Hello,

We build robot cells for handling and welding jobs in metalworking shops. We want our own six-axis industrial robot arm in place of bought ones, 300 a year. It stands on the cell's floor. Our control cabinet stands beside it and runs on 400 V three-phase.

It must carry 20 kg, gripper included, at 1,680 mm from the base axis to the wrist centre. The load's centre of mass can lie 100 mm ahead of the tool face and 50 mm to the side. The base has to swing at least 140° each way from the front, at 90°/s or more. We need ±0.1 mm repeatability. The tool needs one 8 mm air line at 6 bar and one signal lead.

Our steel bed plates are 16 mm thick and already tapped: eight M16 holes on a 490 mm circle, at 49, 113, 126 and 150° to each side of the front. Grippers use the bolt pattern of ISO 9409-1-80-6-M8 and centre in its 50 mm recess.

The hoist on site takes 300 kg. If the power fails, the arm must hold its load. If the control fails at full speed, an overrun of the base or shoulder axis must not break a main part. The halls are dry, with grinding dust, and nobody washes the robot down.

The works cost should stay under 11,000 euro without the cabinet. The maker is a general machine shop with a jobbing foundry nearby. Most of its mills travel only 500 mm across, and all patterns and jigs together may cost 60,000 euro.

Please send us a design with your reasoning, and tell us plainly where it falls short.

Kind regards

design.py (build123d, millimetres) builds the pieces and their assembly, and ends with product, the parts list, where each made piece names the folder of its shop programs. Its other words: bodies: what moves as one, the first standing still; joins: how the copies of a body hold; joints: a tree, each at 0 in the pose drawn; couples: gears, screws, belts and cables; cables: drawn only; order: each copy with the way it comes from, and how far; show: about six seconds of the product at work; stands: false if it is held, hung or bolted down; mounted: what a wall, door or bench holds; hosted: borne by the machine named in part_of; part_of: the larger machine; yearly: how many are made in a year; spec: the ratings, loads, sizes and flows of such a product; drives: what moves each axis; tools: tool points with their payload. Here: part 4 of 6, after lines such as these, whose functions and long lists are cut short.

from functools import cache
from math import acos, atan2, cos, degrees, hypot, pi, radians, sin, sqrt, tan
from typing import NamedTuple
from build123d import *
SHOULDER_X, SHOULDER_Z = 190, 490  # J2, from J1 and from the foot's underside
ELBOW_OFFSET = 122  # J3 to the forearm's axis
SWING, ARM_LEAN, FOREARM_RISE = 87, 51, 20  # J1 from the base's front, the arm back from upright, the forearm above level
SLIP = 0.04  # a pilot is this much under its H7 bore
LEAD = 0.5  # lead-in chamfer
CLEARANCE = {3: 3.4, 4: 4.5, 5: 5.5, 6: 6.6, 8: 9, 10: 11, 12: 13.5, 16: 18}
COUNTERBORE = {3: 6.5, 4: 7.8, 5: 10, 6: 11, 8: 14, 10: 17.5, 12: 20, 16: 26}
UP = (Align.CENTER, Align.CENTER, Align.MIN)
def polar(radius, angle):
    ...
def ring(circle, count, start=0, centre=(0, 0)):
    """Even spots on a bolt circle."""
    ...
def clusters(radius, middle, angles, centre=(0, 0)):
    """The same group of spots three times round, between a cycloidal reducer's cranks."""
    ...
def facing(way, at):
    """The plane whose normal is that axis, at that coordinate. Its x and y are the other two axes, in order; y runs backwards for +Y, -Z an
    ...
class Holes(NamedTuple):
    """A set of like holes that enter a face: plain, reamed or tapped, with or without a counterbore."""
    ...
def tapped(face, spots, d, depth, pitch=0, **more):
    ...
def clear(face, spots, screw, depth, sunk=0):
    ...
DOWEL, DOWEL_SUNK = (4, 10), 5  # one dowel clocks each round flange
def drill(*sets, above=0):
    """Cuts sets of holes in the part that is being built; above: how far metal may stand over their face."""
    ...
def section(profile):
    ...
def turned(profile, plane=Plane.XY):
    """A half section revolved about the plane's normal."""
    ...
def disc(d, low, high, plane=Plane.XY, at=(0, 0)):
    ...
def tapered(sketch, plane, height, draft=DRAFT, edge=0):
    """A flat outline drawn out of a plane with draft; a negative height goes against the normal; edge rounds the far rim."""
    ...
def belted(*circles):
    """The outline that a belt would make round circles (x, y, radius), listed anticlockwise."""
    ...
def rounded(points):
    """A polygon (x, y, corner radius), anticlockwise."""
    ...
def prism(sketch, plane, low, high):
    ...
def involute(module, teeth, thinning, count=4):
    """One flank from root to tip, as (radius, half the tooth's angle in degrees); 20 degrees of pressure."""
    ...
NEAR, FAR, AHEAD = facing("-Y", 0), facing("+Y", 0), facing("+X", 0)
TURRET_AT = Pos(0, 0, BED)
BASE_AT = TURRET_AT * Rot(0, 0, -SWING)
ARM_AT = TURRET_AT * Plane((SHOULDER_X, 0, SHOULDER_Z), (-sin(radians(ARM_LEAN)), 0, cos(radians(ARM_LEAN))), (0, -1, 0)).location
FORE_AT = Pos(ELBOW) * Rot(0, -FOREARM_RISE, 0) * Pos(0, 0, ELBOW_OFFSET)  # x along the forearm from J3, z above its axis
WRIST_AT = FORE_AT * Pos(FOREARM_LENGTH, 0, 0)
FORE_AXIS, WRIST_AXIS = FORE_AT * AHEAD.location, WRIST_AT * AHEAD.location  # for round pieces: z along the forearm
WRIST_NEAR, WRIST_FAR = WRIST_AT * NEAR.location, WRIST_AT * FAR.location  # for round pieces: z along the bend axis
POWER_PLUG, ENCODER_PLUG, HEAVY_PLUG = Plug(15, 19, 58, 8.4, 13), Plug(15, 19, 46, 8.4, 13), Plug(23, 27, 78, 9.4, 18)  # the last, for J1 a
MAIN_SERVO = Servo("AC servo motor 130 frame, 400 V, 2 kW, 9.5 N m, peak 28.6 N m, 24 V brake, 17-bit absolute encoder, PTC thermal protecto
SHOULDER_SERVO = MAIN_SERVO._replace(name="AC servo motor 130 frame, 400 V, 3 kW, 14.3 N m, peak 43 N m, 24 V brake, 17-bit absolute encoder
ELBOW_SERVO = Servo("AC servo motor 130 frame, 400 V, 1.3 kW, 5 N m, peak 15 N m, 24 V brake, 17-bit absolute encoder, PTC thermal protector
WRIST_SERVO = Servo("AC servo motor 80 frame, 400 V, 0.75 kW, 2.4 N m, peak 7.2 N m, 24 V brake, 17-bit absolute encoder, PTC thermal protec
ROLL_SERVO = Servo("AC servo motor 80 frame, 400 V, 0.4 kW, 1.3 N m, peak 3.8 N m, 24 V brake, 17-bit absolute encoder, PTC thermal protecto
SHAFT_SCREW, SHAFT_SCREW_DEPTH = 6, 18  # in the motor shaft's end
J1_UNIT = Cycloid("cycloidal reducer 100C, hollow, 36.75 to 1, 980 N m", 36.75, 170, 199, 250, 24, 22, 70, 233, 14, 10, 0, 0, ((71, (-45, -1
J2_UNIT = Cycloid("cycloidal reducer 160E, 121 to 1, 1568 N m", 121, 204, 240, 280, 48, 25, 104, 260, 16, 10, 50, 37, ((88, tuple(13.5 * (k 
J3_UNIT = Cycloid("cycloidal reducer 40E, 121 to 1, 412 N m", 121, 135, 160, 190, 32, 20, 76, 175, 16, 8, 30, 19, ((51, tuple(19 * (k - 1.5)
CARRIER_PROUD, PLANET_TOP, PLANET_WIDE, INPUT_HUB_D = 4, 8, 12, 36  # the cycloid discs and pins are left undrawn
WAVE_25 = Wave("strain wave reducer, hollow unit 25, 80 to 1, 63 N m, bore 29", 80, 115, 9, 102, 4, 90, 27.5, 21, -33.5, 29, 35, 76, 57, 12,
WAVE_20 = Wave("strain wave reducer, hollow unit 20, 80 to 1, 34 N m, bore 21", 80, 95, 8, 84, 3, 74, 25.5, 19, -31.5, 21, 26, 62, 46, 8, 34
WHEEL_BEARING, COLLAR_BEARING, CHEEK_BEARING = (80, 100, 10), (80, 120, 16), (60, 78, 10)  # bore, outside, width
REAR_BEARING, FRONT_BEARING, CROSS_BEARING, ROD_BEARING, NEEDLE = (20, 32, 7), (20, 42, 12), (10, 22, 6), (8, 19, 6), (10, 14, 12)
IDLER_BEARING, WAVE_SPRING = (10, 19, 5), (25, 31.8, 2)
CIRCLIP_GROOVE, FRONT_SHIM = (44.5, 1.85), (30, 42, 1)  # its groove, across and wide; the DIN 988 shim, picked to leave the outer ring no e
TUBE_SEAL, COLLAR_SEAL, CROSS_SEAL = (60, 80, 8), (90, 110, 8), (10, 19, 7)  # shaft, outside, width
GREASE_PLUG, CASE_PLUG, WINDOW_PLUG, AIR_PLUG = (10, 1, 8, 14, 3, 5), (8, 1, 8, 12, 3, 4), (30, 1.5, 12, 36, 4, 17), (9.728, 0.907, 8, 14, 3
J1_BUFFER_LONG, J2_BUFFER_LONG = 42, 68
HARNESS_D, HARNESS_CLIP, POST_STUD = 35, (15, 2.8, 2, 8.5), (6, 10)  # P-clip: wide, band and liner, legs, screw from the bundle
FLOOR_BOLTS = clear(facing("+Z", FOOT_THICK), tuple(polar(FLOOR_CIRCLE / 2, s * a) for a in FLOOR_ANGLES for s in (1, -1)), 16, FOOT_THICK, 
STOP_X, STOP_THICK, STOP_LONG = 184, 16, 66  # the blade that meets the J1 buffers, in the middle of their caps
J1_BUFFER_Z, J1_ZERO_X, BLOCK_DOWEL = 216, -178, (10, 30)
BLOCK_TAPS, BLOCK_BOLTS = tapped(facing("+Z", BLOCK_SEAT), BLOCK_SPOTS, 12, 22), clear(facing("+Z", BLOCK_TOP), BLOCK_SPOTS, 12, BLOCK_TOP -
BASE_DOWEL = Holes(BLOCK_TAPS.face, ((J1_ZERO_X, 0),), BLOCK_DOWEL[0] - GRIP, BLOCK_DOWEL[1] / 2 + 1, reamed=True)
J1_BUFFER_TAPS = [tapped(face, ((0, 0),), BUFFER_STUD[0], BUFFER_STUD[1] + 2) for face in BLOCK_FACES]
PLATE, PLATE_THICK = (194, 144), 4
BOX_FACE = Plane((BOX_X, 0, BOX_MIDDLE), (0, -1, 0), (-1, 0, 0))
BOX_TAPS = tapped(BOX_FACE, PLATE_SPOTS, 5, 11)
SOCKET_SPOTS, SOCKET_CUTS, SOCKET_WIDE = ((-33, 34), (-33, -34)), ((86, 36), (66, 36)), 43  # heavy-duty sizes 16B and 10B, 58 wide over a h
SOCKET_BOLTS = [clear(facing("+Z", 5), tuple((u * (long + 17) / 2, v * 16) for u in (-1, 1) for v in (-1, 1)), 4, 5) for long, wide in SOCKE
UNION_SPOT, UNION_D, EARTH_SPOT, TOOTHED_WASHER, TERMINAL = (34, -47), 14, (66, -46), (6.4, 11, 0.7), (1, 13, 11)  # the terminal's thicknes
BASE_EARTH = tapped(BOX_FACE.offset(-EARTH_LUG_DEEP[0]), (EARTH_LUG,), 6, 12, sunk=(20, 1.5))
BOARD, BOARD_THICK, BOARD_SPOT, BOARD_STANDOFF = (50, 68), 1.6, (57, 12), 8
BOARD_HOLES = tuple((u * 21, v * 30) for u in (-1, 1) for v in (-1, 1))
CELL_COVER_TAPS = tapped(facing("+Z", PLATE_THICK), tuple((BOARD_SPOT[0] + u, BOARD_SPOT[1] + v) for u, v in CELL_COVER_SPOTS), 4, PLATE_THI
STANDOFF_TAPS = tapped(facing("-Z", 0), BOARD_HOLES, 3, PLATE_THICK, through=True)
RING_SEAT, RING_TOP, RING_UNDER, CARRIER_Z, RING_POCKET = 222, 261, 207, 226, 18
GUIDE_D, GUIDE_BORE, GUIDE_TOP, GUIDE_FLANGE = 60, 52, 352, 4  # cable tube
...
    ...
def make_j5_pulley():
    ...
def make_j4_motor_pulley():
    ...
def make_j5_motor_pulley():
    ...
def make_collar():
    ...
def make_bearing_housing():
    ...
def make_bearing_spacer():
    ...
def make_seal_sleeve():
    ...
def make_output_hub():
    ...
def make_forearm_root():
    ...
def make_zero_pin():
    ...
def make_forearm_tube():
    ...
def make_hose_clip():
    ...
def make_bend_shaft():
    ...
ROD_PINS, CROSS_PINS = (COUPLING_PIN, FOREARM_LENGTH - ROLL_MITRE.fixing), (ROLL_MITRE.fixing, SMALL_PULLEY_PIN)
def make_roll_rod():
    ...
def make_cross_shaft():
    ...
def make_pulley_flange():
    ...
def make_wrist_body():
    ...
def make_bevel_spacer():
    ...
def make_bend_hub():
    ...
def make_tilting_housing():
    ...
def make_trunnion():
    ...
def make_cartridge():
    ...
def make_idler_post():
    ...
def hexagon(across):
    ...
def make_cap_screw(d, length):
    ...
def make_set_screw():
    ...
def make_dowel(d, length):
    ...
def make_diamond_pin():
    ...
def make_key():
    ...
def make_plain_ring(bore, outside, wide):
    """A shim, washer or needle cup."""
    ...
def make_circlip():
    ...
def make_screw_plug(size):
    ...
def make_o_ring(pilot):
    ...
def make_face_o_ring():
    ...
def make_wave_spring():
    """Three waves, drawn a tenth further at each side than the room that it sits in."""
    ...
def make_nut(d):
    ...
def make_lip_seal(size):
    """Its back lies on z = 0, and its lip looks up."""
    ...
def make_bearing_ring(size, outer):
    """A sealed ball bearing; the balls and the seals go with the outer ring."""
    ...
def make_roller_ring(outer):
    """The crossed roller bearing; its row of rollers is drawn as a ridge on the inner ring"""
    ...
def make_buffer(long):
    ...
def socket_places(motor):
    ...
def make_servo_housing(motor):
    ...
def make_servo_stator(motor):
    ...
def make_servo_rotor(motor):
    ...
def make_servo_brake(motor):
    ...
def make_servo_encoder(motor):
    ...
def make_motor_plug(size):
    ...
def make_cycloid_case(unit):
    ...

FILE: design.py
def make_cycloid_carrier(unit):
    low, waist = -unit.flange_from - unit.flange_thick - 2.2, unit.face - 16
    hollow = INPUT_HUB_D + 4 if unit.planet else SLEEVE_BORE
    with BuildPart() as carrier:
        revolve(section([(hollow, 1 - unit.length), (unit.face, 1 - unit.length, 1), (unit.face, low), (waist, low), (waist, -unit.flange_from - 3.8), (unit.face, -unit.flange_from - 3.8), (unit.face, 0, LEAD), (hollow, 0, LEAD)]), Axis.Z)
        if unit.planet:  # the spur wheels on the three cranks, at their pitch circles
            cranks = clusters(unit.crank, 60, (0,))
            cut(*[disc(2 * unit.planet + 4, -PLANET_TOP - PLANET_WIDE - 2, 0, at=spot) for spot in cranks])
            for spot in cranks:
                add(disc(2 * unit.planet, -PLANET_TOP - PLANET_WIDE, -PLANET_TOP, at=spot) + disc(0.6 * unit.planet, -PLANET_TOP - PLANET_WIDE - 3, 3 - PLANET_TOP, at=spot))
        else:
            cut(disc(80.1, -unit.length, 20 - unit.length), *[disc(10, -unit.length, 0, at=spot) for spot in clusters(DRAIN_RADIUS, 0, (0,))])  # and the grease ways
        drill(*unit.taps)
    return carrier.part


def gear_end(face, motor_y):
    return face + motor_y - PLANET_TOP


def make_input_gear(unit, end):
    motor, sun = MAIN_SERVO, 2 * (unit.crank - unit.planet - 1)
    with BuildPart() as gear:
        revolve(section([(motor.shaft, PINION_FROM, LEAD), (INPUT_HUB_D, PINION_FROM, 1), (INPUT_HUB_D, motor.shaft_long + 6, 2), (sun - 3, motor.shaft_long + 6), (sun - 3, end - PLANET_WIDE - 2), (sun, end - PLANET_WIDE - 2), (sun, end, 1),
                         (CLEARANCE[SHAFT_SCREW], end), (CLEARANCE[SHAFT_SCREW], PINION_SEAT), (motor.shaft, PINION_SEAT)]), Axis.Z)
        cut(keyway(motor, PINION_FROM, PINION_SEAT))
    return gear.part


SLEEVE_TAPS = tapped(facing("+Z", SLEEVE_TOP), SLEEVE_SPOTS, 5, 10, through=True)


def make_input_sleeve():
    low = CARRIER_Z + J1_UNIT.length - 19.9
    with BuildPart() as sleeve:
        revolve(section([(SLEEVE_BORE, low), (80, low, 1), (80, SLEEVE_TOP - 10), (SLEEVE_FLANGE - SLIP, SLEEVE_TOP - 10), (SLEEVE_FLANGE - SLIP, SLEEVE_TOP, LEAD), (SLEEVE_BORE, SLEEVE_TOP)]), Axis.Z)
        drill(SLEEVE_TAPS)
    return sleeve.part


@cache
def make_wave_housing(unit):
    with BuildPart() as housing:
        revolve(section([(unit.shaft + 0.9, -unit.depth), (unit.body, -unit.depth, 0.8), (unit.body, 0), (unit.flange, 0), (unit.flange, unit.flange_thick), (unit.body, unit.flange_thick), (unit.body, unit.output_z - 1, 0.8),
                         (unit.output + 0.9, unit.output_z - 1), (unit.output + 0.9, 2), (unit.shaft + 0.9, 2)]), Axis.Z)
        joint = -0.8 * unit.depth  # of the input cover, and its sunk screws
        cut(turned([(unit.body - 0.8, joint), (unit.body + 2, joint), (unit.body + 2, joint + 0.5), (unit.body - 0.8, joint + 0.5)]))
        drill(unit.bolts, Holes(facing("-Z", -unit.depth), ring(0.86 * unit.body, 6, 30), 0.07 * unit.body, 2, through=True))
    return housing.part


@cache
def make_wave_output(unit):
    with BuildPart() as output:
        revolve(section([(unit.shaft + 0.9, 2.3), (unit.output, 2.3, LEAD), (unit.output, unit.output_z, LEAD), (unit.shaft + 5, unit.output_z), (unit.shaft + 5, unit.output_z - 1), (unit.shaft + 0.9, unit.output_z - 1)]), Axis.Z)
        drill(unit.output_taps)
    return output.part


@cache
def make_wave_input(unit):
    with BuildPart() as shaft:
        revolve(section([(unit.bore, unit.input_z), (unit.input, unit.input_z), (unit.input, -unit.depth - 0.4), (unit.shaft, -unit.depth - 0.4), (unit.shaft, unit.output_z + 1, LEAD), (unit.bore, unit.output_z + 1, LEAD)]), Axis.Z)
        drill(unit.input_taps)
    return shaft.part


@cache
def make_mitre_gear(gear):
    """The teeth are involute on the back cone and run to the apex."""
    cone, slope = gear.module * gear.teeth / 2 * sqrt(2), sqrt(0.5)
    toe, flank = 1 - gear.face / cone, involute(gear.module, gear.teeth * sqrt(2), 0.06 * gear.module + 0.02, 3)
    on_back = lambda r: Vector(2 * r * slope, (2 * cone - r) * slope)
    root, tip, under = on_back(flank[0][0]), on_back(flank[-1][0]), on_back(flank[0][0] - gear.module)
    gap = []
    for side in (1, -1):
        for r, half in [*flank, (flank[-1][0] + gear.module / 2, flank[-1][1])][::side]:
            spot = Vector(*polar(r * slope, side * (180 / gear.teeth - half / slope)), on_back(r).Y)
            gap.append(spot * (cone / spot.dot(Vector(slope, 0, slope))))
    space = Solid.make_loft([Wire.make_polygon([p * share for p in gap]) for share in (0.9 * toe, 1.05)], ruled=True)
    inner = on_back(flank[0][0] - gear.module / 2) * toe
    with BuildPart() as mitre:
        revolve(section([(gear.bore, inner.Y), (inner.X, inner.Y), (tip.X * toe, tip.Y * toe), (tip.X, tip.Y), (under.X, under.Y), (gear.hub, under.Y), (gear.hub, gear.back, 0.3), (gear.bore, gear.back, 0.3)]), Axis.Z)
        with PolarLocations(0, gear.teeth, 180 / gear.teeth):
            add(space, mode=Mode.SUBTRACT)
        if gear is BEND_MITRE:
            cut(Rot(0, 0, 180) * low_keyway(0, gear.back))
        drill(MITRE_TAP if gear is BEND_MITRE else cross_pin(gear.fixing, gear.hub))
    return mitre.part


@cache
def make_small_pulley():
    flange, thick = SMALL_PULLEY_FLANGE
    with BuildPart() as pulley:
        revolve(section([(ROD_D, SMALL_PULLEY_FROM, 0.3), (PIN_LONG, SMALL_PULLEY_FROM, 0.3), (PIN_LONG, SMALL_TRACK - thick), (flange, SMALL_TRACK - thick), (flange, SMALL_TRACK), (HTD_3M.outside, SMALL_TRACK),
                         (HTD_3M.outside, SMALL_PULLEY_END, LEAD), (ROD_D, SMALL_PULLEY_END, 0.3)]), Axis.Z)
        cut(belt_grooves(HTD_3M, SMALL_TRACK, SMALL_PULLEY_END))
        drill(cross_pin(SMALL_PULLEY_PIN, PIN_LONG))
    return pulley.part


@cache
def make_belt(form, centres):
    """An endless belt round two like pulleys, the first on the origin and the second along x."""
    r, half = form.pitch_r, centres + pi * form.pitch_r

    def spot(run, inward):
        if run % (2 * half) >= half:
            x, y = spot(run - half, inward)
            return centres - x, -y
        run %= 2 * half
        straight = min(max(run - pi * r / 2, 0), centres)
        x, y = polar(r - inward, 180 - degrees((run - straight) / r))
        return x + straight, y

    tooth = [(0.44 * form.groove, 0), (0.4 * form.groove, 0.55 * form.deep), (0.17 * form.groove, 0.9 * form.deep)]
    teeth = [spot(k * form.pitch + side * u, form.land + deep - 0.02) for k in range(round(2 * half / form.pitch)) for side in (-1, 1) for u, deep in tooth[::-side]]
    with BuildPart() as belt:
        with BuildSketch():
            with Locations((centres / 2, 0)):
                SlotCenterToCenter(centres, 2 * (r + form.back))
            Polygon(*teeth[::-1], align=None, mode=Mode.SUBTRACT)
        extrude(amount=BELT_WIDE)
    return belt.part


def tenons(z, turn):
    """Two teeth across a hub of the coupling, and their slots in its disc."""
    return Rot(0, 0, turn) * block((-COUPLING_D, COUPLING_D), (-TENON[0] / 2, TENON[0] / 2), (z, z + TENON[1]))


def coupling_ring(low, high):
    return turned([(COUPLING_BORE, low), (COUPLING_D, low), (COUPLING_D, high), (COUPLING_BORE, high)])


def make_motor_hub():
    with BuildPart() as hub:
        revolve(section([(ROLL_SERVO.shaft, COUPLING_FROM, LEAD), (COUPLING_D, COUPLING_FROM, LEAD), (COUPLING_D, DISC_FROM), (ROLL_SERVO.shaft, DISC_FROM)]), Axis.Z)
        add(coupling_ring(DISC_FROM, ROD_FROM) & tenons(DISC_FROM, 90))
        cut(keyway(ROLL_SERVO, COUPLING_FROM, DISC_FROM), block((-COUPLING_D, 0), (-CLAMP_SLIT / 2, CLAMP_SLIT / 2), (COUPLING_FROM, DISC_FROM)))
        cut(disc(COUNTERBORE[4], 0, COUPLING_D, CLAMP_BOLT.face, CLAMP_SPOT))
        drill(CLAMP_BOLT, CLAMP_TAP)
    return hub.part


def make_coupling_disc():
    low, high = DISC_FROM + COUPLING_PLAY, ROD_FROM - COUPLING_PLAY
    with BuildPart() as slider:
        add(coupling_ring(low, high))
        cut(tenons(low, 90), tenons(high - TENON[1], 0))
    return slider.part


def make_rod_hub():
    with BuildPart() as hub:
        revolve(section([(ROD_BEARING[0], ROD_FROM), (COUPLING_D, ROD_FROM), (COUPLING_D, COUPLING_END, LEAD), (ROD_BEARING[0], COUPLING_END, 0.3)]), Axis.Z)
        add(coupling_ring(DISC_FROM, ROD_FROM) & tenons(ROD_FROM - TENON[1], 0))
        drill(cross_pin(COUPLING_PIN, COUPLING_D))
    return hub.part


HOLDER_BOLTS = clear(facing("+Z", HOLDER[2]), ((0, -HOLDER_SCREWS / 2), (0, HOLDER_SCREWS / 2)), 6, HOLDER[2], 5)


def make_conduit_holder():
    wide, long, foot = HOLDER
    with BuildPart() as holder:
        add(tapered(centred((wide, long), 6), Plane.XY, foot, 1, 2))
        add(Pos(0, 0, HOLDER_AXIS) * turned([(0, -wide / 2), (CONDUIT_D + 10, -wide / 2, 1.5), (CONDUIT_D + 10, -5), (CONDUIT_D + 14, -4), (CONDUIT_D + 14, 4), (CONDUIT_D + 10, 5), (CONDUIT_D + 10, wide / 2, 1.5), (0, wide / 2)], AHEAD))
        cut(block((-wide, wide), (-long, long), (-foot, 0)), disc(CONDUIT_D + 1.5, -wide, wide, AHEAD, (0, HOLDER_AXIS)))
        drill(HOLDER_BOLTS, above=HOLDER_AXIS)
    return holder.part


# The end clamp is split along the conduit. Its ribs lie in the last corrugations, and behind them it squeezes a rubber grip round each line
END_CLAMP_D, END_CLAMP_LONG, END_CLAMP_EARS, CONDUIT_STOP, CLAMP_RIBS, CLAMP_WAY = 66, 44, 7, 16, (-8, -2, 4, 10), 38  # the cap's ears, high; stations from the screws
GRIP_FROM, GRIP_LONG, GRIP_SQUEEZE = CONDUIT_STOP + 2, 12, (1, 0.4)  # the grip is so much over its seat, and its holes under their lines
SHOULDER_LEAD_D, MAIN_LEAD_D, WRIST_LEAD_D, ENCODER_LEAD_D = 9, 8, 7, 6
LINES = {"J3 encoder": ENCODER_LEAD_D, "J4 power": WRIST_LEAD_D, "J4 encoder": ENCODER_LEAD_D, "J5 power": WRIST_LEAD_D, "J5 encoder": ENCODER_LEAD_D, "J6 power": WRIST_LEAD_D, "J6 encoder": ENCODER_LEAD_D,
         "J3 power": MAIN_LEAD_D, "hose": HOSE_D, "signal": LEAD_D}
GRIP_WAYS = dict(zip(LINES, (*ring(28, 8, 22.5), *ring(9, 2))))
END_CLAMP_BOLTS = clear(facing("+Z", HOLDER_AXIS + END_CLAMP_EARS), HOLDER_BOLTS.spots, 6, HOLDER_AXIS + END_CLAMP_EARS)


def make_end_clamp(keep):
    """The base (Keep.BOTTOM) or the cap (Keep.TOP)."""
    wide, long, foot = HOLDER
    first, last, axis = -wide / 2, END_CLAMP_LONG - wide / 2, AHEAD.shift_origin((0, 0, HOLDER_AXIS))
    ribs = [(d, z + k) for z in CLAMP_RIBS for d, k in ((CONDUIT_D + 1, -1), (CONDUIT_D - 0.6, -0.5), (CONDUIT_D - 0.6, 0.5), (CONDUIT_D + 1, 1))]
    with BuildPart() as clamp:
        add(prism(centred((wide, long), 6), Plane.XY, 0, HOLDER_AXIS + END_CLAMP_EARS))
        add(turned([(0, first), (END_CLAMP_D, first, 2), (END_CLAMP_D, last, 2), (0, last)], axis))
        cut(turned([(0, first), (CONDUIT_D + 3, first), (CONDUIT_D + 1, first + 1), *ribs, (CONDUIT_D + 1, CONDUIT_STOP), (CLAMP_WAY, CONDUIT_STOP), (CLAMP_WAY, GRIP_FROM), (CONDUIT_D, GRIP_FROM),
                    (CONDUIT_D, GRIP_FROM + GRIP_LONG), (CLAMP_WAY, GRIP_FROM + GRIP_LONG), (CLAMP_WAY + 4, last), (0, last)], axis))
        cut(block((first, last), (-long, long), (-foot, 0)), *[disc(COUNTERBORE[6], 0, HOLDER_AXIS, END_CLAMP_BOLTS.face, spot) for spot in END_CLAMP_BOLTS.spots])
        drill(END_CLAMP_BOLTS)
        split(bisect_by=Plane.XY.offset(HOLDER_AXIS), keep=keep)
    return clamp.part


def make_cable_grip():
    with BuildPart() as grip:
        with BuildSketch():
            Circle((CONDUIT_D + GRIP_SQUEEZE[0]) / 2)
            for line, d in LINES.items():
                with Locations(GRIP_WAYS[line]):
                    Circle((d - GRIP_SQUEEZE[1]) / 2, mode=Mode.SUBTRACT)
        extrude(amount=GRIP_LONG)
    return grip.part


FITTING_BOLTS = clear(facing("-X", FITTING_FLANGE - FITTING_CORNER.X - 4), FITTING_SPOTS, 4, 4)
FITTING_MOUTH = 16


def make_conduit_elbow():
    """From the corner of its bend: the mouth looks along -y and the flange along +x."""
    face = FITTING_FLANGE - FITTING_CORNER.X
    with BuildPart() as fitting:
        with BuildSketch(facing("-Y", -FITTING_BEND)):
            Circle(CONDUIT_D / 2 + 2)
            Circle(CONDUIT_BORE / 2 + 1, mode=Mode.SUBTRACT)
        revolve(axis=Axis((FITTING_BEND, -FITTING_BEND, 0), (0, 0, -1)), revolution_arc=90)
        add(turned([(CONDUIT_BORE + 2, FITTING_BEND), (CONDUIT_D + 14, FITTING_BEND, 2), (CONDUIT_D + 14, FITTING_BEND + FITTING_MOUTH, 2), (CONDUIT_D + 1.5, FITTING_BEND + FITTING_MOUTH), (CONDUIT_D + 1.5, FITTING_BEND + 2), (CONDUIT_BORE + 2, FITTING_BEND + 2)], NEAR))
        add(prism(centred((FITTING_SQUARE, FITTING_SQUARE), 6) - round_outline(CONDUIT_BORE / 2 + 1), AHEAD, face - 4, face))
        add(turned([(CONDUIT_BORE + 2, face), (CONDUIT_D + 1.6, face), (CONDUIT_D + 1.6, face + SHEET + 1, LEAD), (CONDUIT_BORE + 2, face + SHEET + 1, 1)], AHEAD))
        drill(FITTING_BOLTS)
    return fitting.part


SOCKET_TAIL = 14


def make_panel_socket(k, columns, rows):
    """The power socket (0) or the encoder socket (1); the poles of each are drawn alike"""
    long, wide = SOCKET_CUTS[k]
    with BuildPart() as socket:
        add(prism(centred((long + 27, SOCKET_WIDE), 4), Plane.XY, 0, 5))
        add(prism(centred((long + 7, SOCKET_WIDE - 1), 5), Plane.XY, 5, 28))
        add(prism(centred((long - 1, wide - 1), 3), Plane.XY, -SOCKET_TAIL, 0))
        cut(prism(centred((long - 2, wide - 2), 3), Plane.XY, 10, 28))
        with Locations((0, 0, 10)):
            with GridLocations((long - 10) / columns, 26 / rows, columns, rows):
                Cylinder(1, 12, align=UP)
        for side in (-1, 1):  # studs for the hood's lever
            add(disc(6, *sorted((side * 20, side * 24.5)), NEAR, (0, 20)))
        drill(SOCKET_BOLTS[k])
    return socket.part


def make_air_union():
    with BuildPart() as union:
        revolve(section([(HOSE_D + 0.2, -18), (UNION_D, -18, 1), (UNION_D, 0), (UNION_D, 15, 1), (HOSE_D + 0.2, 15), (HOSE_D + 0.2, 2), (6, 2), (6, -5), (HOSE_D + 0.2, -5)]), Axis.Z)
        add(prism(hexagon(17) - round_outline(UNION_D / 2 - 1), Plane.XY, 0, 5))
    return union.part


def make_union_nut():
    with BuildPart() as nut:
        extrude(hexagon(17) - round_outline(UNION_D / 2), 4)
    return nut.part


AIR_FITTING_LONG, AIR_FITTING_STUD, HOSE_STOP = 21, 6, 2.5


def make_air_fitting():
    with BuildPart() as fitting:
        revolve(section([(6, -AIR_FITTING_STUD), (AIR_PLUG[0], -AIR_FITTING_STUD, 0.6), (AIR_PLUG[0], 0), (13.8, 0), (13.8, AIR_FITTING_LONG - 2.5, LEAD), (10.5, AIR_FITTING_LONG - 2.5), (10.5, AIR_FITTING_LONG - 1), (13, AIR_FITTING_LONG - 1),
                         (13, AIR_FITTING_LONG), (HOSE_D + 0.2, AIR_FITTING_LONG), (HOSE_D + 0.2, HOSE_STOP), (6, HOSE_STOP)]), Axis.Z)
        add(prism(hexagon(14) - round_outline(6), Plane.XY, 0, 5))
    return fitting.part


def make_cable_tie():
    with BuildPart() as tie:
        with BuildSketch(Plane.XY.offset(-TIE_WIDE / 2)):
            add(belted((0, 0, HOSE_D / 2 + 1), (0, -TIE_SPAN, LEAD_D / 2 + 1)))
            with Locations((HOSE_D / 2 + 1.5, -TIE_SPAN / 2)):
                Rectangle(4, 5)
            add(belted((0, 0, HOSE_D / 2 - 0.3), (0, -TIE_SPAN, LEAD_D / 2 - 0.3)), mode=Mode.SUBTRACT)  # drawn tight
        extrude(amount=TIE_WIDE)
    return tie.part


def make_signal_coupler():
    with BuildPart() as coupler:
        revolve(section([(LEAD_D + 0.2, 0), (7, 0), (9, 10), (9, 22), (10, 22), (10, 31, LEAD), (7, 31), (7, 24), (0, 24), (0, 9), (LEAD_D + 0.2, 9)]), Axis.Z)
    return coupler.part


def make_ring_terminal():
    thick, reach, high = TERMINAL
    with BuildPart() as terminal:
        add(prism(belted((0, 0, 6), (reach, 0, 2.6)) - round_outline(3.2), Plane.XY, 0, thick))
        add(disc(5, thick, high, at=(reach, 0)))
    return terminal.part


def make_toothed_washer():
    bore, outside, thick = TOOTHED_WASHER
    with BuildPart() as washer:
        with BuildSketch():
            Circle(outside / 2)
            Circle(bore / 2, mode=Mode.SUBTRACT)
            with PolarLocations(outside / 2, 12):
                Rectangle(2.4, 0.8, mode=Mode.SUBTRACT)
        extrude(amount=thick)
    return washer.part


def make_standoff(across, long, d, stud):
    with BuildPart() as standoff:
        extrude(hexagon(across), long)
        add(disc(d, -stud, 0))
        drill(Holes(facing("+Z", long), ((0, 0),), d, 2 * d, through=True))
    return standoff.part


def clip_axis(d):
    """The middle of a P-clip's loop, from under its screw."""
    return -d / 2 - HARNESS_CLIP[3], d / 2 + HARNESS_CLIP[1]


def make_harness_clip(d):
    """A P-clip, from under its screw, with its band and rubber liner drawn as one"""
    (wide, wall, legs, _), axis = HARNESS_CLIP, clip_axis(d)
    with BuildPart() as clip:
        add(prism(round_outline(d / 2 + wall, axis), NEAR, -wide / 2, wide / 2))
        add(prism(rounded([(axis[0], -wide / 2), (wide / 2, -wide / 2, 6), (wide / 2, wide / 2, 6), (axis[0], wide / 2)]), Plane.XY, 0, legs))
        cut(disc(d, -wide, wide, NEAR, axis))
        drill(clear(facing("+Z", legs), ((0, 0),), POST_STUD[0], legs))
    return clip.part


# ================================================================ where things stand
def frame(origin, x, z):
    return Plane(origin, x, z).location


def seats(at, *sets, lift=0):
    return [at * place * Pos(0, 0, lift) for holes in sets for place in holes.seats]


FLIP = Rot(180, 0, 0)
FITTING_AT, WHEEL_BEARING_AT = TURRET_AT * Pos(FITTING_CORNER), TURRET_AT * Pos(0, 0, WHEEL_BEARING_Z)
PLATE_AT = BASE_AT * BOX_FACE.location
CELL_COVER_AT = PLATE_AT * Pos(*BOARD_SPOT, PLATE_THICK)

BOARD_AT = CELL_COVER_AT * Pos(0, 0, -BOARD_STANDOFF) * FLIP
SOCKETS_AT = [PLATE_AT * Pos(*spot, PLATE_THICK) for spot in SOCKET_SPOTS]
EARTH_AT, BASE_EARTH_AT, TOOTHED = PLATE_AT * Pos(*EARTH_SPOT, 0) * FLIP, seats(BASE_AT, BASE_EARTH)[0], TOOTHED_WASHER[2]
TOOTHED_AT = [EARTH_AT, PLATE_AT * Pos(*EARTH_SPOT, PLATE_THICK), BASE_EARTH_AT]
TERMINALS_AT = [EARTH_AT * Pos(0, 0, TOOTHED) * Rot(0, 0, -110), EARTH_AT * Pos(0, 0, TOOTHED + TERMINAL[0]) * Rot(0, 0, 180), BASE_EARTH_AT * Pos(0, 0, TOOTHED + TERMINAL[0]) * Rot(0, 0, 90) * FLIP]
POSTS_AT = seats(BASE_AT, BASE_POST_TAP)[0] * Rot(0, 0, 90), seats(TURRET_AT, TURRET_POST_TAP)[0] * Rot(0, 0, 180)
HARNESS_CLIPS_AT = [at * Pos(0, 0, long) for at, long in zip(POSTS_AT, (BASE_POST, TURRET_POST))]
BUSHES_AT = BASE_AT * Pos(0, 0, RING_UNDER - GUIDE_FLANGE) * FLIP, BASE_AT * Pos(0, 0, GUIDE_TOP)
J1_AT = TURRET_AT * Pos(0, 0, CARRIER_Z) * FLIP
J2_AT = TURRET_AT * frame((SHOULDER_X, -J2_FACE, SHOULDER_Z), (1, 0, 0), (0, -1, 0))
J3_CASE_AT = FORE_AT * frame((0, -J3_FACE, -ELBOW_OFFSET), (1, 0, 0), (0, -1, 0))
SEGMENT_AT = J3_CASE_AT * Pos(0, 0, -J3_UNIT.flange_from) * Rot(0, 0, 1.5 * SEGMENT_PITCH)
CARRIERS_AT = [ARM_AT * Pos(x, 0, face) * Rot(0, 0, turn) for (x, unit, face), turn in zip(HUBS, CLUSTER_TURN)]
J4_AT, J5_AT, J6_AT = FORE_AXIS * Pos(0, 0, J4_SEAT), WRIST_NEAR * Pos(0, 0, J5_SEAT), WRIST_AXIS * Pos(0, 0, J6_SEAT)
MOTORS = {
    "J1": (MAIN_SERVO, TURRET_AT * frame((0, J1_CENTRES, J1_MOTOR_Z), (0, -1, 0), (0, 0, -1))),
    "J2": (SHOULDER_SERVO, TURRET_AT * frame((SHOULDER_X, J2_MOTOR_Y, SHOULDER_Z), (0, 0, 1), (0, -1, 0))),
    "J3": (ELBOW_SERVO, FORE_AT * frame((0, J3_MOTOR_Y, -ELBOW_OFFSET), (0, 0, 1), (0, -1, 0))),
    "J4": (WRIST_SERVO, FORE_AT * frame((PLATE_X, *MOTOR_SPOTS["J4"]), (0, 1, 0), (1, 0, 0))),
    "J5": (WRIST_SERVO, FORE_AT * frame((PLATE_X, *MOTOR_SPOTS["J5"]), (0, 0, 1), (1, 0, 0))),
    "J6": (ROLL_SERVO, FORE_AT * frame((PLATE_X, *MOTOR_SPOTS["J6"]), (0, 0, 1), (1, 0, 0))),
}
MOTOR_AT = {axis: at for axis, (motor, at) in MOTORS.items()}
PLUGS_AT = {axis: [at * place for place in socket_places(motor)] for axis, (motor, at) in MOTORS.items()}
J2_GEAR_END, J3_GEAR_END = gear_end(J2_FACE, J2_MOTOR_Y), gear_end(J3_FACE, J3_MOTOR_Y)
ROLL_STEP, BEND_STEP = Rot(0, 0, 180 / ROLL_MITRE.teeth), Rot(0, 0, 180 / BEND_MITRE.teeth)  # half a tooth, to mesh
ROD_AT, CROSS_AT, COUNTER_AT = FORE_AXIS * ROLL_STEP, WRIST_FAR, WRIST_FAR * Pos(COUNTER_X, 0, 0) * Rot(0, 0, 90)
BEND_PINION_AT, BEND_HUB_AT = WRIST_AXIS * Rot(0, 0, 180) * FLIP, WRIST_NEAR * BEND_STEP
ROLL_PINION_AT, ROLL_HUB_AT = WRIST_AXIS * ROLL_STEP * FLIP, WRIST_AXIS * Pos(0, 0, COUNTER_X) * ROLL_STEP
CARTRIDGE_AT, IDLER_AT = WRIST_FAR * Pos(COUNTER_X, 0, 0), WRIST_FAR * Pos(IDLER_SPOT[0], IDLER_SPOT[1] + IDLER_THROW, 0)
IDLER_BEARINGS_AT = [IDLER_AT * Pos(0, 0, z) for z in (IDLER_Z, IDLER_Z + IDLER_BEARING[2])]
STOP_AT, NUTS_AT = TURRET_AT * Pos(STOP_X, 0, TURRET_Z) * AHEAD.location, seats(FITTING_AT, FITTING_BOLTS)
MOTOR_WASHERS_AT = [place for axis in ("J4", "J5", "J6") for place in seats(MOTOR_AT[axis], WRIST_SERVO.bolts)]
HOLDERS_AT, END_CLAMP_AT = [ARM_AT * Pos(*spot, HOLDER_Z) for spot in HOLDER_SPOTS], FORE_AT * Pos(*TOP_HOLDER, SHELF_Z + SHELF_THICK) * Rot(0, 0, 90)
CABLE_GRIP_AT = END_CLAMP_AT * frame((GRIP_FROM, 0, HOLDER_AXIS), (0, -1, 0), (1, 0, 0))
LEAD_POSTS_AT = [at * Rot(0, 0, turn) for at, turn in zip([*seats(FORE_AT, CASE_POST_TAP), *seats(FORE_AXIS, PLATE_POST_TAP), *seats(FORE_AT, DRUM_POST_TAP)], (0, -135, 0))]
LEAD_CLIPS_AT = [at * Pos(0, 0, long) for at, long in zip(LEAD_POSTS_AT, LEAD_POSTS)]
ZERO_AT = TURRET_AT * Pos(SHOULDER_X, ZERO_TAPS.spots[0][1] - ZERO_HOLES.spots[0][0], CROWN_Z) * Rot(0, 0, 90)
CLIP_AT = FORE_AT * Pos(CLIP_X, 0, CLIP_SEAT)
HATCH_AT = ARM_AT * HATCH_FACE.location
AIR_FITTING_AT, AIR_OUTLET_AT = seats(WRIST_AT, AIR_INLET, AIR_OUTLET)
COUPLER_AT = WRIST_AT * frame((-100, -51, 42), (0, 1, 0), (1, 0, 0))  # tied to the air hose
TIES_AT = [FORE_AT * Pos(x, y, z) * Rot(0, fall, 0) * AHEAD.location * Rot(0, 0, tilt) for x, y, z, fall, tilt in TIES]
BUFFERS_AT = seats(BASE_AT, *J1_BUFFER_TAPS), seats(ARM_AT, *J2_BUFFER_TAPS)
HUB_WASHERS_AT = {10: seats(ARM_AT, HUB_BOLTS[0][0]), 12: seats(ARM_AT, HUB_BOLTS[0][1]), 8: seats(ARM_AT, *HUB_BOLTS[1])}
HUB_BOLTS_AT = {d: [at * Pos(0, 0, HUB_WASHERS[d][2]) for at in places] for d, places in HUB_WASHERS_AT.items()}
BELT_HATCH_AT = FORE_AT * BELT_HATCH_FACE.location
WASHERS_AT = [MOTOR_AT[axis] * Pos(0, 0, z) for axis, z in (("J1", PINION_SEAT), ("J4", DRIVER_SEAT), ("J5", DRIVER_SEAT))]
GREASE_AT = [*seats(TURRET_AT, J1_GREASE, J1_VENT, J2_GREASE), *seats(ARM_AT, *ARM_GREASE), *seats(FORE_AT, J3_GREASE), *seats(WRIST_AT, NECK_DRAIN, J6_GREASE, *MITRE_PORTS), *seats(BASE_AT, J1_DRAIN),
             *seats(FORE_AXIS, *HOUSING_GREASE), *seats(WRIST_AT, J6_OUTLET)]
CROSS_BEARINGS_AT = [at * Pos(0, 0, z) for at in (CROSS_AT, COUNTER_AT) for z in (CROSS_FROM, CROSS_TO - CROSS_BEARING[2])]
SHIMS_AT = [at * Pos(0, 0, z) for at in (CROSS_AT, COUNTER_AT) for z in (ROLL_MITRE.back, CROSS_TO)]
KEYS_AT = [at * Pos(REAR_BEARING[0] / 2 - KEY_SUNK, 0, z) for at, z in ((FORE_AXIS, SHAFT_KEYS[0]), (FORE_AXIS, SHAFT_KEYS[1]), (BEND_HUB_AT * Rot(0, 0, 180), HUB_KEY))]
DOWELS_AT = [seats(at, hole, lift=-DOWEL_SUNK)[0] for at, hole in ((FORE_AT, COLLAR_DOWEL), (WRIST_AT, WRIST_DOWEL), (WRIST_AT, NOSE_DOWEL))]
DIAMONDS_AT = seats(FORE_AXIS, HOUSING_DOWEL[0], TUBE_DOWEL[0], lift=-DOWEL_SUNK)
PINS_AT = [at * frame((-PIN_LONG / 2, 0, z), (0, 1, 0), (1, 0, 0)) for at, stations in ((CROSS_AT, CROSS_PINS), (COUNTER_AT, CROSS_PINS), (ROD_AT, ROD_PINS), (ROLL_HUB_AT, (ROLL_MITRE.fixing,))) for z in stations]
SET_SCREWS_AT = [at * frame((REAR_BEARING[0] / 2 - FLAT_DEEP + 5, 0, z), (0, 1, 0), (1, 0, 0)) for at, z in ((FORE_AXIS * Rot(0, 0, 180), J5_PULLEY_SCREW), (BEND_PINION_AT, BEND_MITRE.fixing), (BEND_HUB_AT, BEND_MITRE.fixing))]
BELT_SLACK = (PULLEY_FACE - BELT_WIDE) / 2
ORANGE, BLACK, BRIGHT = "#f28a12 paint", "#141516 paint", "zinc steel"

# Socket cap screws, ISO 4762, class 12.9: thread, length, finish, places
# All screws in a drive, and the set screws, go in with medium thread locker, and the plugs with thread sealant; neither is listed as a join
SCREWS = {
    "Floor bolt": (16, 40, "blackened steel", seats(BASE_AT, FLOOR_BOLTS)),
    "Ring bolt": (10, 35, "blackened steel", seats(BASE_AT, RING_BOLTS)),
    "J1 carrier bolt": (12, 40, "blackened steel", seats(BASE_AT, CARRIER_BOLTS)),
    "Cable tube screw": (5, 12, BRIGHT, seats(BASE_AT, GUIDE_BOLTS)),
    "Stop block screw": (12, 50, "blackened steel", seats(BASE_AT, BLOCK_BOLTS)),
    "Harness clip screw": (POST_STUD[0], 10, BRIGHT, [at * Pos(0, 0, HARNESS_CLIP[2]) for at in HARNESS_CLIPS_AT]),
    "Connector plate screw": (5, 12, BRIGHT, seats(BASE_AT, BOX_TAPS, lift=PLATE_THICK)),
    "Socket screw": (4, 10, BRIGHT, [place for at, bolts in zip(SOCKETS_AT, SOCKET_BOLTS) for place in seats(at, bolts)]),
    "Earth screw": (6, 16, BRIGHT, [EARTH_AT * Pos(0, 0, TOOTHED + 2 * TERMINAL[0])]),
    "Base earth screw": (6, 10, BRIGHT, [BASE_EARTH_AT * Pos(0, 0, TOOTHED + TERMINAL[0])]),
    "Cell cover screw": (4, 8, BRIGHT, seats(PLATE_AT, CELL_COVER_TAPS, lift=PLATE_THICK)),
    "Board screw": (3, 6, BRIGHT, [BOARD_AT * Pos(*spot, BOARD_THICK) for spot in BOARD_HOLES]),
    "J1 case bolt": (10, 35, "blackened steel", seats(J1_AT, J1_UNIT.bolts)),
    "Stop screw": (8, 30, "blackened steel", seats(STOP_AT, STOP_BOLTS)),
    "Wheel screw": (5, 20, "blackened steel", seats(TURRET_AT, WHEEL_BOLTS)),
    "J1 motor bolt": (8, 25, "blackened steel", seats(MOTOR_AT["J1"], MAIN_SERVO.bolts)),
    "J2 motor bolt": (8, 25, "blackened steel", seats(MOTOR_AT["J2"], MAIN_SERVO.bolts)),
    "J3 motor bolt": (8, 25, "blackened steel", seats(MOTOR_AT["J3"], ELBOW_SERVO.bolts)),
    "Shaft end screw": (6, 20, "blackened steel", [at * Pos(0, 0, WASHER_THICK) for at in WASHERS_AT]),
    "J2 gear screw": (6, 80, "blackened steel", [MOTOR_AT["J2"] * Pos(0, 0, J2_GEAR_END)]),
    "J3 gear screw": (6, 50, "blackened steel", [MOTOR_AT["J3"] * Pos(0, 0, J3_GEAR_END)]),
    "J2 case bolt": (10, 40, ORANGE, seats(J2_AT, J2_UNIT.bolts)),
    "Zero bracket screw": (5, 10, "blackened steel", seats(ZERO_AT, ZERO_HOLES)),
    "Nose screw": (6, 12, ORANGE, seats(TURRET_AT, NOSE_STOP_TAPS)),
    "Fitting bracket screw": (5, 10, "blackened steel", seats(STAND_AT, STAND_HOLES)),
    "Conduit elbow screw": (4, 12, "blackened steel", seats(STAND_AT, STAND_BOLTS)),
    "J2 outer bolt": (10, 35, ORANGE, HUB_BOLTS_AT[10]),
    "J2 inner bolt": (12, 35, ORANGE, HUB_BOLTS_AT[12]),
    "J3 carrier bolt": (8, 30, ORANGE, HUB_BOLTS_AT[8]),
    "Arm cover screw": (5, 10, ORANGE, seats(ARM_AT, HATCH_TAPS, lift=HATCH_THICK)),
    "Arm holder screw": (6, 20, BRIGHT, [place for at in HOLDERS_AT for place in seats(at, HOLDER_BOLTS)]),
    "End clamp screw": (6, 40, BRIGHT, seats(END_CLAMP_AT, END_CLAMP_BOLTS)),
    "Lead clip screw": (POST_STUD[0], 10, BRIGHT, [at * Pos(0, 0, HARNESS_CLIP[2]) for at in LEAD_CLIPS_AT]),
    "Holder bracket screw": (6, 16, ORANGE, seats(FORE_AT, SHELF_TAPS, lift=SHELF_THICK)),
    "J3 case bolt": (8, 35, ORANGE, [at for k, at in enumerate(seats(J3_CASE_AT, J3_UNIT.bolts)) if k not in (0, 2)]),
    "Segment bolt": (8, 40, ORANGE, seats(SEGMENT_AT, SEGMENT_BOLTS)),
    "Motor plate screw": (5, 20, ORANGE, seats(FORE_AXIS, MOTOR_PLATE_BOLTS)),
    "Belt hatch screw": (4, 8, ORANGE, seats(FORE_AT, BELT_HATCH_TAPS, lift=HATCH_THICK)),
    "Wrist motor screw": (5, 16, BRIGHT, [at * Pos(0, 0, MOTOR_WASHER[2]) for at in MOTOR_WASHERS_AT]),
    "Coupling screw": (4, 12, "blackened steel", seats(ROD_AT, CLAMP_BOLT)),
    "Collar screw": (5, 20, ORANGE, seats(FORE_AXIS, COLLAR_BOLTS)),
    "J4 unit screw": (4, 16, "blackened steel", seats(J4_AT, WAVE_25.bolts)),
    "J4 pulley screw": (3, 12, "blackened steel", seats(FORE_AXIS, J4_PULLEY_BOLTS)),
    "Bearing housing screw": (4, 40, "blackened steel", seats(FORE_AXIS, HOUSING_BOLTS)),
    "Output hub screw": (4, 12, "blackened steel", seats(FORE_AXIS, OUTPUT_HUB_BOLTS)),
    "Root screw": (5, 25, "blackened steel", seats(FORE_AXIS, ROOT_BOLTS)),
    "Tube screw": (5, 16, ORANGE, seats(FORE_AXIS, TUBE_BOLTS)),
    "Wrist screw": (4, 16, ORANGE, seats(FORE_AXIS, WRIST_BOLTS)),
    "Clip screw": (5, 30, BRIGHT, [CLIP_AT * Pos(0, 0, CLIP[2] - 9)]),
    "J5 unit screw": (4, 16, "blackened steel", seats(J5_AT, WAVE_25.bolts)),
    "Bend hub screw": (3, 8, "blackened steel", seats(BEND_HUB_AT, BEND_HUB_BOLTS)),
    "Trunnion screw": (4, 25, "blackened steel", seats(WRIST_FAR, TRUNNION_BOLTS)),
    "Bend plate screw": (4, 10, "blackened steel", seats(WRIST_NEAR, BEND_PLATE_BOLTS)),
    "Wrist cover screw": (4, 20, ORANGE, seats(WRIST_NEAR, COVER_BOLTS)),
    "Inner cover screw": (3, 10, ORANGE, seats(WRIST_NEAR, COVER_INNER_BOLTS)),
    "Cartridge screw": (3, 10, "blackened steel", seats(CARTRIDGE_AT, CARTRIDGE_BOLTS)),
    "Idler screw": (3, 30, "blackened steel", seats(IDLER_AT, IDLER_BOLT)),
    "Pulley flange screw": (3, 8, "blackened steel", [at * Pos(0, 0, CAP_TOP - CAP_SUNK) for at in (CROSS_AT, COUNTER_AT)]),
    "Belt cover screw": (4, 30, ORANGE, seats(WRIST_FAR, LID_BOLTS)),
    "J6 unit screw": (3, 14, "blackened steel", seats(J6_AT, WAVE_20.bolts)),
    "Roll hub screw": (3, 8, "blackened steel", seats(ROLL_HUB_AT, ROLL_HUB_BOLTS)),
    "Flange collar screw": (3, 16, ORANGE, seats(WRIST_AXIS, NOSE_BOLTS)),
    "Flange hub screw": (4, 8, "blackened steel", seats(WRIST_AXIS, FLANGE_HUB_BOLTS)),
    "Tool flange screw": (3, 8, "blackened steel", seats(WRIST_AXIS, FLANGE_BOLTS)),
    "Zero mark screw": (4, 6, BRIGHT, seats(WRIST_AXIS, *FLANGE_MARKS)),
}


def screws(name):
    d, length, finish, places = SCREWS[name]
    return [place * make_cap_screw(d, length) for place in places]


def motors(make, *axes):
    return [MOTOR_AT[axis] * make(MOTORS[axis][0]) for axis in axes]


if __name__ == "__main__":
    holder, washer, zero_pin, cross_shaft = make_conduit_holder(), make_shaft_washer(), make_zero_pin(), make_cross_shaft()
    assembly = Compound(children=[
        BASE_AT * make_base(),  # Base-1
        BASE_AT * make_j1_ring(),  # J1 ring-1
        BASE_AT * make_cable_tube(),  # Cable tube-1
        TURRET_AT * Pos(0, 0, GUIDE_GROOVE) * make_o_ring(GUIDE_D),  # Cable tube O-ring-1
        TURRET_AT * Pos(0, 0, CARRIER_Z) * make_face_o_ring(),  # Carrier O-ring-1
        *[at * make_cable_bush() for at in BUSHES_AT],  # Cable bush
        POSTS_AT[0] * make_standoff(10, BASE_POST, *POST_STUD),  # Base post-1
        POSTS_AT[1] * make_standoff(10, TURRET_POST, *POST_STUD),  # Turret post-1
        *[at * make_harness_clip(HARNESS_D) for at in HARNESS_CLIPS_AT],  # Harness clip
        BASE_AT * make_stop_block(),  # Stop block-1
        seats(BASE_AT, BASE_DOWEL, lift=-BLOCK_DOWEL[1] / 2)[0] * make_dowel(*BLOCK_DOWEL),  # Stop dowel-1
        *[at * make_buffer(J1_BUFFER_LONG) for at in BUFFERS_AT[0]],  # J1 buffer
        PLATE_AT * make_connector_plate(),  # Connector plate-1
        SOCKETS_AT[0] * make_panel_socket(0, 9, 4),  # Power socket-1
        SOCKETS_AT[1] * make_panel_socket(1, 7, 6),  # Encoder socket-1
        PLATE_AT * Pos(*UNION_SPOT, PLATE_THICK) * make_air_union(),  # Air union-1
        PLATE_AT * Pos(*UNION_SPOT, -4) * make_union_nut(),  # Union nut-1
        *[at * make_ring_terminal() for at in TERMINALS_AT],  # Earth terminal
        *[at * make_toothed_washer() for at in TOOTHED_AT],  # Toothed washer
        TOOTHED_AT[1] * Pos(0, 0, TOOTHED) * make_nut(6),  # Earth nut-1

        CELL_COVER_AT * make_cell_cover(),  # Cell cover-1
        *[at * make_standoff(5.5, BOARD_STANDOFF, 3, 4) for at in seats(CELL_COVER_AT, STANDOFF_TAPS)],  # Standoff
        BOARD_AT * make_battery_board(),  # Battery board-1
        Rot(0, 0, -SWING) * J1_AT * make_cycloid_carrier(J1_UNIT),  # J1 reducer carrier-1
        J1_AT * make_cycloid_case(J1_UNIT),  # J1 reducer case-1
        TURRET_AT * make_input_sleeve(),  # J1 reducer input sleeve-1
        J1_AT * Pos(0, 0, -J1_UNIT.flange_from - J1_UNIT.flange_thick - 9) * make_o_ring(J1_UNIT.body),  # J1 O-ring-1
        TURRET_AT * make_centre_wheel(),  # Centre wheel-1
        WHEEL_BEARING_AT * make_bearing_ring(WHEEL_BEARING, True),  # Wheel bearing outer ring-1
        WHEEL_BEARING_AT * make_bearing_ring(WHEEL_BEARING, False),  # Wheel bearing inner ring-1
        TURRET_AT * Pos(0, 0, TURRET_BORES[3][1]) * FLIP * make_lip_seal(TUBE_SEAL),  # Lip seal-1
        TURRET_AT * make_turret(),  # Turret-1
        STOP_AT * make_stop_blade(),  # Stop blade-1
        *[at * make_buffer(J2_BUFFER_LONG) for at in BUFFERS_AT[1]],  # J2 buffer
        ZERO_AT * make_zero_bracket(),  # Zero bracket-1
        STAND_AT * make_fitting_bracket(),  # Fitting bracket-1
        FITTING_AT * make_conduit_elbow(),  # Conduit elbow-1
        *[at * make_nut(4) for at in NUTS_AT],  # Conduit elbow nut
        *motors(make_servo_housing, "J1"),  # Main motor housing
        *motors(make_servo_stator, "J1"),  # Main motor stator
        *motors(make_servo_rotor, "J1"),  # Main motor rotor
        *motors(make_servo_brake, "J1"),  # Main motor brake
        *motors(make_servo_encoder, "J1"),  # Main motor encoder
        *motors(make_servo_housing, "J2"),  # Shoulder motor housing
        *motors(make_servo_stator, "J2"),  # Shoulder motor stator
        *motors(make_servo_rotor, "J2"),  # Shoulder motor rotor
        *motors(make_servo_brake, "J2"),  # Shoulder motor brake
        *motors(make_servo_encoder, "J2"),  # Shoulder motor encoder
        *motors(make_servo_housing, "J3"),  # Elbow motor housing
        *motors(make_servo_stator, "J3"),  # Elbow motor stator
        *motors(make_servo_rotor, "J3"),  # Elbow motor rotor
        *motors(make_servo_brake, "J3"),  # Elbow motor brake
        *motors(make_servo_encoder, "J3"),  # Elbow motor encoder
        *motors(make_servo_housing, "J4", "J5"),  # Wrist motor housing
        *motors(make_servo_stator, "J4", "J5"),  # Wrist motor stator
        *motors(make_servo_rotor, "J4", "J5"),  # Wrist motor rotor
        *motors(make_servo_brake, "J4", "J5"),  # Wrist motor brake
        *motors(make_servo_encoder, "J4", "J5"),  # Wrist motor encoder
        *motors(make_servo_housing, "J6"),  # Roll motor housing
        *motors(make_servo_stator, "J6"),  # Roll motor stator
        ROD_AT * Pos(0, 0, PLATE_X) * make_servo_rotor(ROLL_SERVO),  # Roll motor rotor-1
        *motors(make_servo_brake, "J6"),  # Roll motor brake
        *motors(make_servo_encoder, "J6"),  # Roll motor encoder
        *[PLUGS_AT[axis][0] * make_motor_plug(HEAVY_PLUG) for axis in ("J1", "J2")],  # Heavy power plug
        *[PLUGS_AT[axis][0] * make_motor_plug(POWER_PLUG) for axis in ("J3", "J4", "J5", "J6")],  # Power plug
        *[signal * make_motor_plug(ENCODER_PLUG) for power, signal in PLUGS_AT.values()],  # Encoder plug
        *[MOTOR_AT[axis] * Pos(0, 0, 1.5) * make_o_ring(MAIN_SERVO.pilot) for axis in ("J1", "J2", "J3")],  # Motor O-ring
        MOTOR_AT["J1"] * make_pinion(),  # Pinion-1
        *[at * washer for at in WASHERS_AT],  # Shaft washer
        J2_AT * make_cycloid_case(J2_UNIT),  # J2 reducer case-1
        CARRIERS_AT[0] * make_cycloid_carrier(J2_UNIT),  # J2 reducer carrier-1
        MOTOR_AT["J2"] * make_input_gear(J2_UNIT, J2_GEAR_END),  # J2 reducer input gear-1
        J2_AT * Pos(0, 0, -J2_UNIT.flange_from - J2_UNIT.flange_thick - 9) * make_o_ring(J2_UNIT.body),  # J2 O-ring-1
        ARM_AT * make_lower_arm(),  # Lower arm-1
        HATCH_AT * make_arm_cover(),  # Arm cover-1
        *[at * make_plain_ring(*HUB_WASHERS[10]) for at in HUB_WASHERS_AT[10]],  # J2 outer washer
        *[at * make_plain_ring(*HUB_WASHERS[12]) for at in HUB_WASHERS_AT[12]],  # J2 inner washer
        *[at * make_plain_ring(*HUB_WASHERS[8]) for at in HUB_WASHERS_AT[8]],  # J3 carrier washer
        *[at * holder for at in HOLDERS_AT],  # Conduit holder
        J3_CASE_AT * make_cycloid_case(J3_UNIT),  # J3 reducer case-1
        CARRIERS_AT[1] * make_cycloid_carrier(J3_UNIT),  # J3 reducer carrier-1
        MOTOR_AT["J3"] * make_input_gear(J3_UNIT, J3_GEAR_END),  # J3 reducer input gear-1
        J3_CASE_AT * Pos(0, 0, -J3_UNIT.flange_from - J3_UNIT.flange_thick - 9) * make_o_ring(J3_UNIT.body),  # J3 O-ring-1
        FORE_AT * make_elbow_housing(),  # Elbow housing-1
        SEGMENT_AT * make_rim_segment(),  # Rim segment-1
        FORE_AT * make_holder_bracket(),  # Holder bracket-1
        END_CLAMP_AT * make_end_clamp(Keep.BOTTOM),  # End clamp base-1
        END_CLAMP_AT * make_end_clamp(Keep.TOP),  # End clamp cap-1
        CABLE_GRIP_AT * make_cable_grip(),  # Cable grip-1
        *[at * make_standoff(10, LEAD_POSTS[0], *POST_STUD) for at in LEAD_POSTS_AT[:2]],  # Belt case post
        LEAD_POSTS_AT[2] * make_standoff(10, LEAD_POSTS[2], *POST_STUD),  # Drum post-1
        LEAD_CLIPS_AT[0] * make_harness_clip(LEAD_CLIPS[0]),  # Trunk clip-1
        LEAD_CLIPS_AT[1] * make_harness_clip(LEAD_CLIPS[1]),  # Wrist lead clip-1
        LEAD_CLIPS_AT[2] * make_harness_clip(LEAD_CLIPS[2]),  # Elbow lead clip-1
        BELT_HATCH_AT * make_belt_hatch(),  # Belt hatch-1
        *[at * make_screw_plug(CASE_PLUG) for at in seats(FORE_AT, CASE_TOOLING)],  # Belt case plug
        FORE_AXIS * make_motor_plate(),  # Motor plate-1
        *[at * make_dowel(5, 16) for at in seats(FORE_AT, CASE_DOWELS, lift=-8)],  # Plate dowel
        *[at * make_plain_ring(*MOTOR_WASHER) for at in MOTOR_WASHERS_AT],  # Motor washer
        MOTOR_AT["J4"] * make_j4_motor_pulley(),  # J4 motor pulley-1
        MOTOR_AT["J5"] * make_j5_motor_pulley(),  # J5 motor pulley-1
        FORE_AXIS * make_j4_pulley(),  # J4 pulley-1
        FORE_AXIS * make_j5_pulley(),  # J5 pulley-1
        FORE_AXIS * Pos(0, 0, J4_TRACK + BELT_SLACK) * make_belt(HTD_5M, BELT_CENTRES),  # Elbow belt-1
        FORE_AXIS * Pos(0, 0, J5_TRACK + BELT_SLACK) * Rot(0, 0, 90) * make_belt(HTD_5M, BELT_CENTRES),  # Elbow belt-2
        FORE_AXIS * make_collar(),  # Collar-1
        *[at * make_wave_housing(WAVE_25) for at in (J4_AT, J5_AT)],  # Size 25 reducer housing
        *[at * make_wave_output(WAVE_25) for at in (J4_AT, J5_AT)],  # Size 25 reducer output
        *[at * make_wave_input(WAVE_25) for at in (J4_AT, J5_AT * BEND_STEP)],  # Size 25 reducer input
        FORE_AXIS * make_bearing_spacer(),  # Bearing spacer-1
        FORE_AXIS * make_bearing_housing(),  # Bearing housing-1
        FORE_AXIS * Pos(0, 0, COLLAR_BEARING_Z) * make_roller_ring(True),  # Collar bearing outer ring-1
        FORE_AXIS * Pos(0, 0, COLLAR_BEARING_Z) * make_roller_ring(False),  # Collar bearing inner ring-1
        FORE_AXIS * make_output_hub(),  # Output hub-1
        FORE_AXIS * make_seal_sleeve(),  # Seal sleeve-1
        FORE_AXIS * Pos(0, 0, COLLAR_SEAL_END) * FLIP * make_lip_seal(COLLAR_SEAL),  # Collar seal-1
        FORE_AXIS * make_forearm_root(),  # Forearm root-1
        *[at * zero_pin for at in seats(FORE_AXIS, HOUSING_ZERO, ROOT_ZERO)],  # Zero pin
        *[at * make_dowel(*DOWEL) for at in DOWELS_AT],  # Flange dowel
        *[at * make_diamond_pin() for at in DIAMONDS_AT],  # Diamond pin
        FORE_AXIS * make_forearm_tube(),  # Forearm tube-1
        CLIP_AT * make_hose_clip(),  # Hose clip-1
        FORE_AXIS * make_bend_shaft(),  # Bend shaft-1
        FORE_AXIS * Pos(0, 0, SPRING_Z) * make_wave_spring(),  # Wave spring-1
        FORE_AXIS * Pos(0, 0, REAR_BEARING_END - REAR_BEARING[2]) * make_bearing_ring(REAR_BEARING, True),  # Rear bearing outer ring-1
        FORE_AXIS * Pos(0, 0, REAR_BEARING_END - REAR_BEARING[2]) * make_bearing_ring(REAR_BEARING, False),  # Rear bearing inner ring-1
        FORE_AXIS * Pos(0, 0, FRONT_BEARING_Z) * make_bearing_ring(FRONT_BEARING, True),  # Front bearing outer ring-1
        FORE_AXIS * Pos(0, 0, FRONT_BEARING_Z) * make_bearing_ring(FRONT_BEARING, False),  # Front bearing inner ring-1
        WRIST_AXIS * Pos(0, 0, FRONT_SHIM_X) * make_plain_ring(FRONT_SHIM[0] + 0.1, FRONT_SHIM[1] - 0.2, FRONT_SHIM[2]),  # Front shim-1
        WRIST_AXIS * Pos(0, 0, CIRCLIP_X) * make_circlip(),  # Front circlip-1
        *[FORE_AXIS * Pos(0, 0, z) * make_plain_ring(NEEDLE[0] + 0.04, *NEEDLE[1:]) for z in NEEDLES_Z],  # Needle bearing
        *[at * make_key() for at in KEYS_AT],  # Key
        FORE_AXIS * Pos(0, 0, ROD_BEARING_Z) * make_bearing_ring(ROD_BEARING, True),  # Rod bearing outer ring-1
        FORE_AXIS * Pos(0, 0, ROD_BEARING_Z) * make_bearing_ring(ROD_BEARING, False),  # Rod bearing inner ring-1
        *[ROD_AT * Pos(0, 0, z) * make_plain_ring(ROD_SHIM[0] + 0.1, *ROD_SHIM[1:]) for z in ROD_SHIMS_Z],  # Rod shim
        ROD_AT * make_roll_rod(),  # Roll rod-1
        ROD_AT * make_motor_hub(),  # Coupling motor hub-1
        ROD_AT * make_coupling_disc(),  # Coupling disc-1
        ROD_AT * make_rod_hub(),  # Coupling rod hub-1
        WRIST_AT * make_wrist_body(),  # Wrist body-1
        seats(WRIST_AT, WINDOW_TAP)[0] * make_screw_plug(WINDOW_PLUG),  # Window plug-1
        AIR_FITTING_AT * make_air_fitting(),  # Air fitting-1
        AIR_OUTLET_AT * make_screw_plug(AIR_PLUG),  # Air outlet plug-1
        COUPLER_AT * make_signal_coupler(),  # Signal coupler-1
        *[at * make_cable_tie() for at in TIES_AT],  # Cable tie
        WRIST_AXIS * make_bevel_spacer(),  # Bevel spacer-1
        *[at * make_mitre_gear(BEND_MITRE) for at in (BEND_PINION_AT, BEND_HUB_AT)],  # Bend mitre gear
        BEND_HUB_AT * make_bend_hub(),  # Bend hub-1
        *[at * make_set_screw() for at in SET_SCREWS_AT],  # Set screw
        *[at * make_mitre_gear(ROLL_MITRE) for at in (CROSS_AT, COUNTER_AT, ROLL_PINION_AT, ROLL_HUB_AT)],  # Roll mitre gear
        *[at * cross_shaft for at in (CROSS_AT, COUNTER_AT)],  # Cross shaft
        *[at * make_small_pulley() for at in (CROSS_AT, COUNTER_AT)],  # Wrist pulley
        *[at * make_pulley_flange() for at in (CROSS_AT, COUNTER_AT)],  # Pulley flange
        *[at * make_bearing_ring(CROSS_BEARING, True) for at in CROSS_BEARINGS_AT],  # Cross bearing outer ring
        *[at * make_bearing_ring(CROSS_BEARING, False) for at in CROSS_BEARINGS_AT],  # Cross bearing inner ring
        *[at * make_plain_ring(SHIM[0] + 0.1, *SHIM[1:]) for at in SHIMS_AT],  # Shim
        *[at * make_dowel(PIN_D, PIN_LONG) for at in PINS_AT],  # Cross pin
        WRIST_FAR * Pos(0, 0, SMALL_TRACK + BELT_SLACK) * make_belt(HTD_3M, COUNTER_X),  # Wrist belt-1
        WRIST_FAR * make_trunnion(),  # Trunnion-1
        WRIST_FAR * Pos(0, 0, TRUNNION_GROOVE) * make_o_ring(TRUNNION_PILOT),  # Trunnion O-ring-1
        CARTRIDGE_AT * Pos(0, 0, CARTRIDGE_GROOVE) * make_o_ring(CARTRIDGE_D),  # Cartridge O-ring-1
        *[at * Pos(0, 0, CROSS_SEAL_END) * FLIP * make_lip_seal(CROSS_SEAL) for at in (WRIST_FAR, CARTRIDGE_AT)],  # Cross seal
        WRIST_FAR * Pos(0, 0, FAR_FACE - CHEEK_BEARING[2]) * make_bearing_ring(CHEEK_BEARING, True),  # Cheek bearing outer ring-1
        WRIST_FAR * Pos(0, 0, FAR_FACE - CHEEK_BEARING[2]) * make_bearing_ring(CHEEK_BEARING, False),  # Cheek bearing inner ring-1
        WRIST_AT * make_tilting_housing(),  # Tilting housing-1
        CARTRIDGE_AT * make_cartridge(),  # Cartridge-1
        IDLER_AT * make_idler_post(),  # Idler post-1
        *[at * make_bearing_ring(IDLER_BEARING, True) for at in IDLER_BEARINGS_AT],  # Idler bearing outer ring
        *[at * make_bearing_ring(IDLER_BEARING, False) for at in IDLER_BEARINGS_AT],  # Idler bearing inner ring
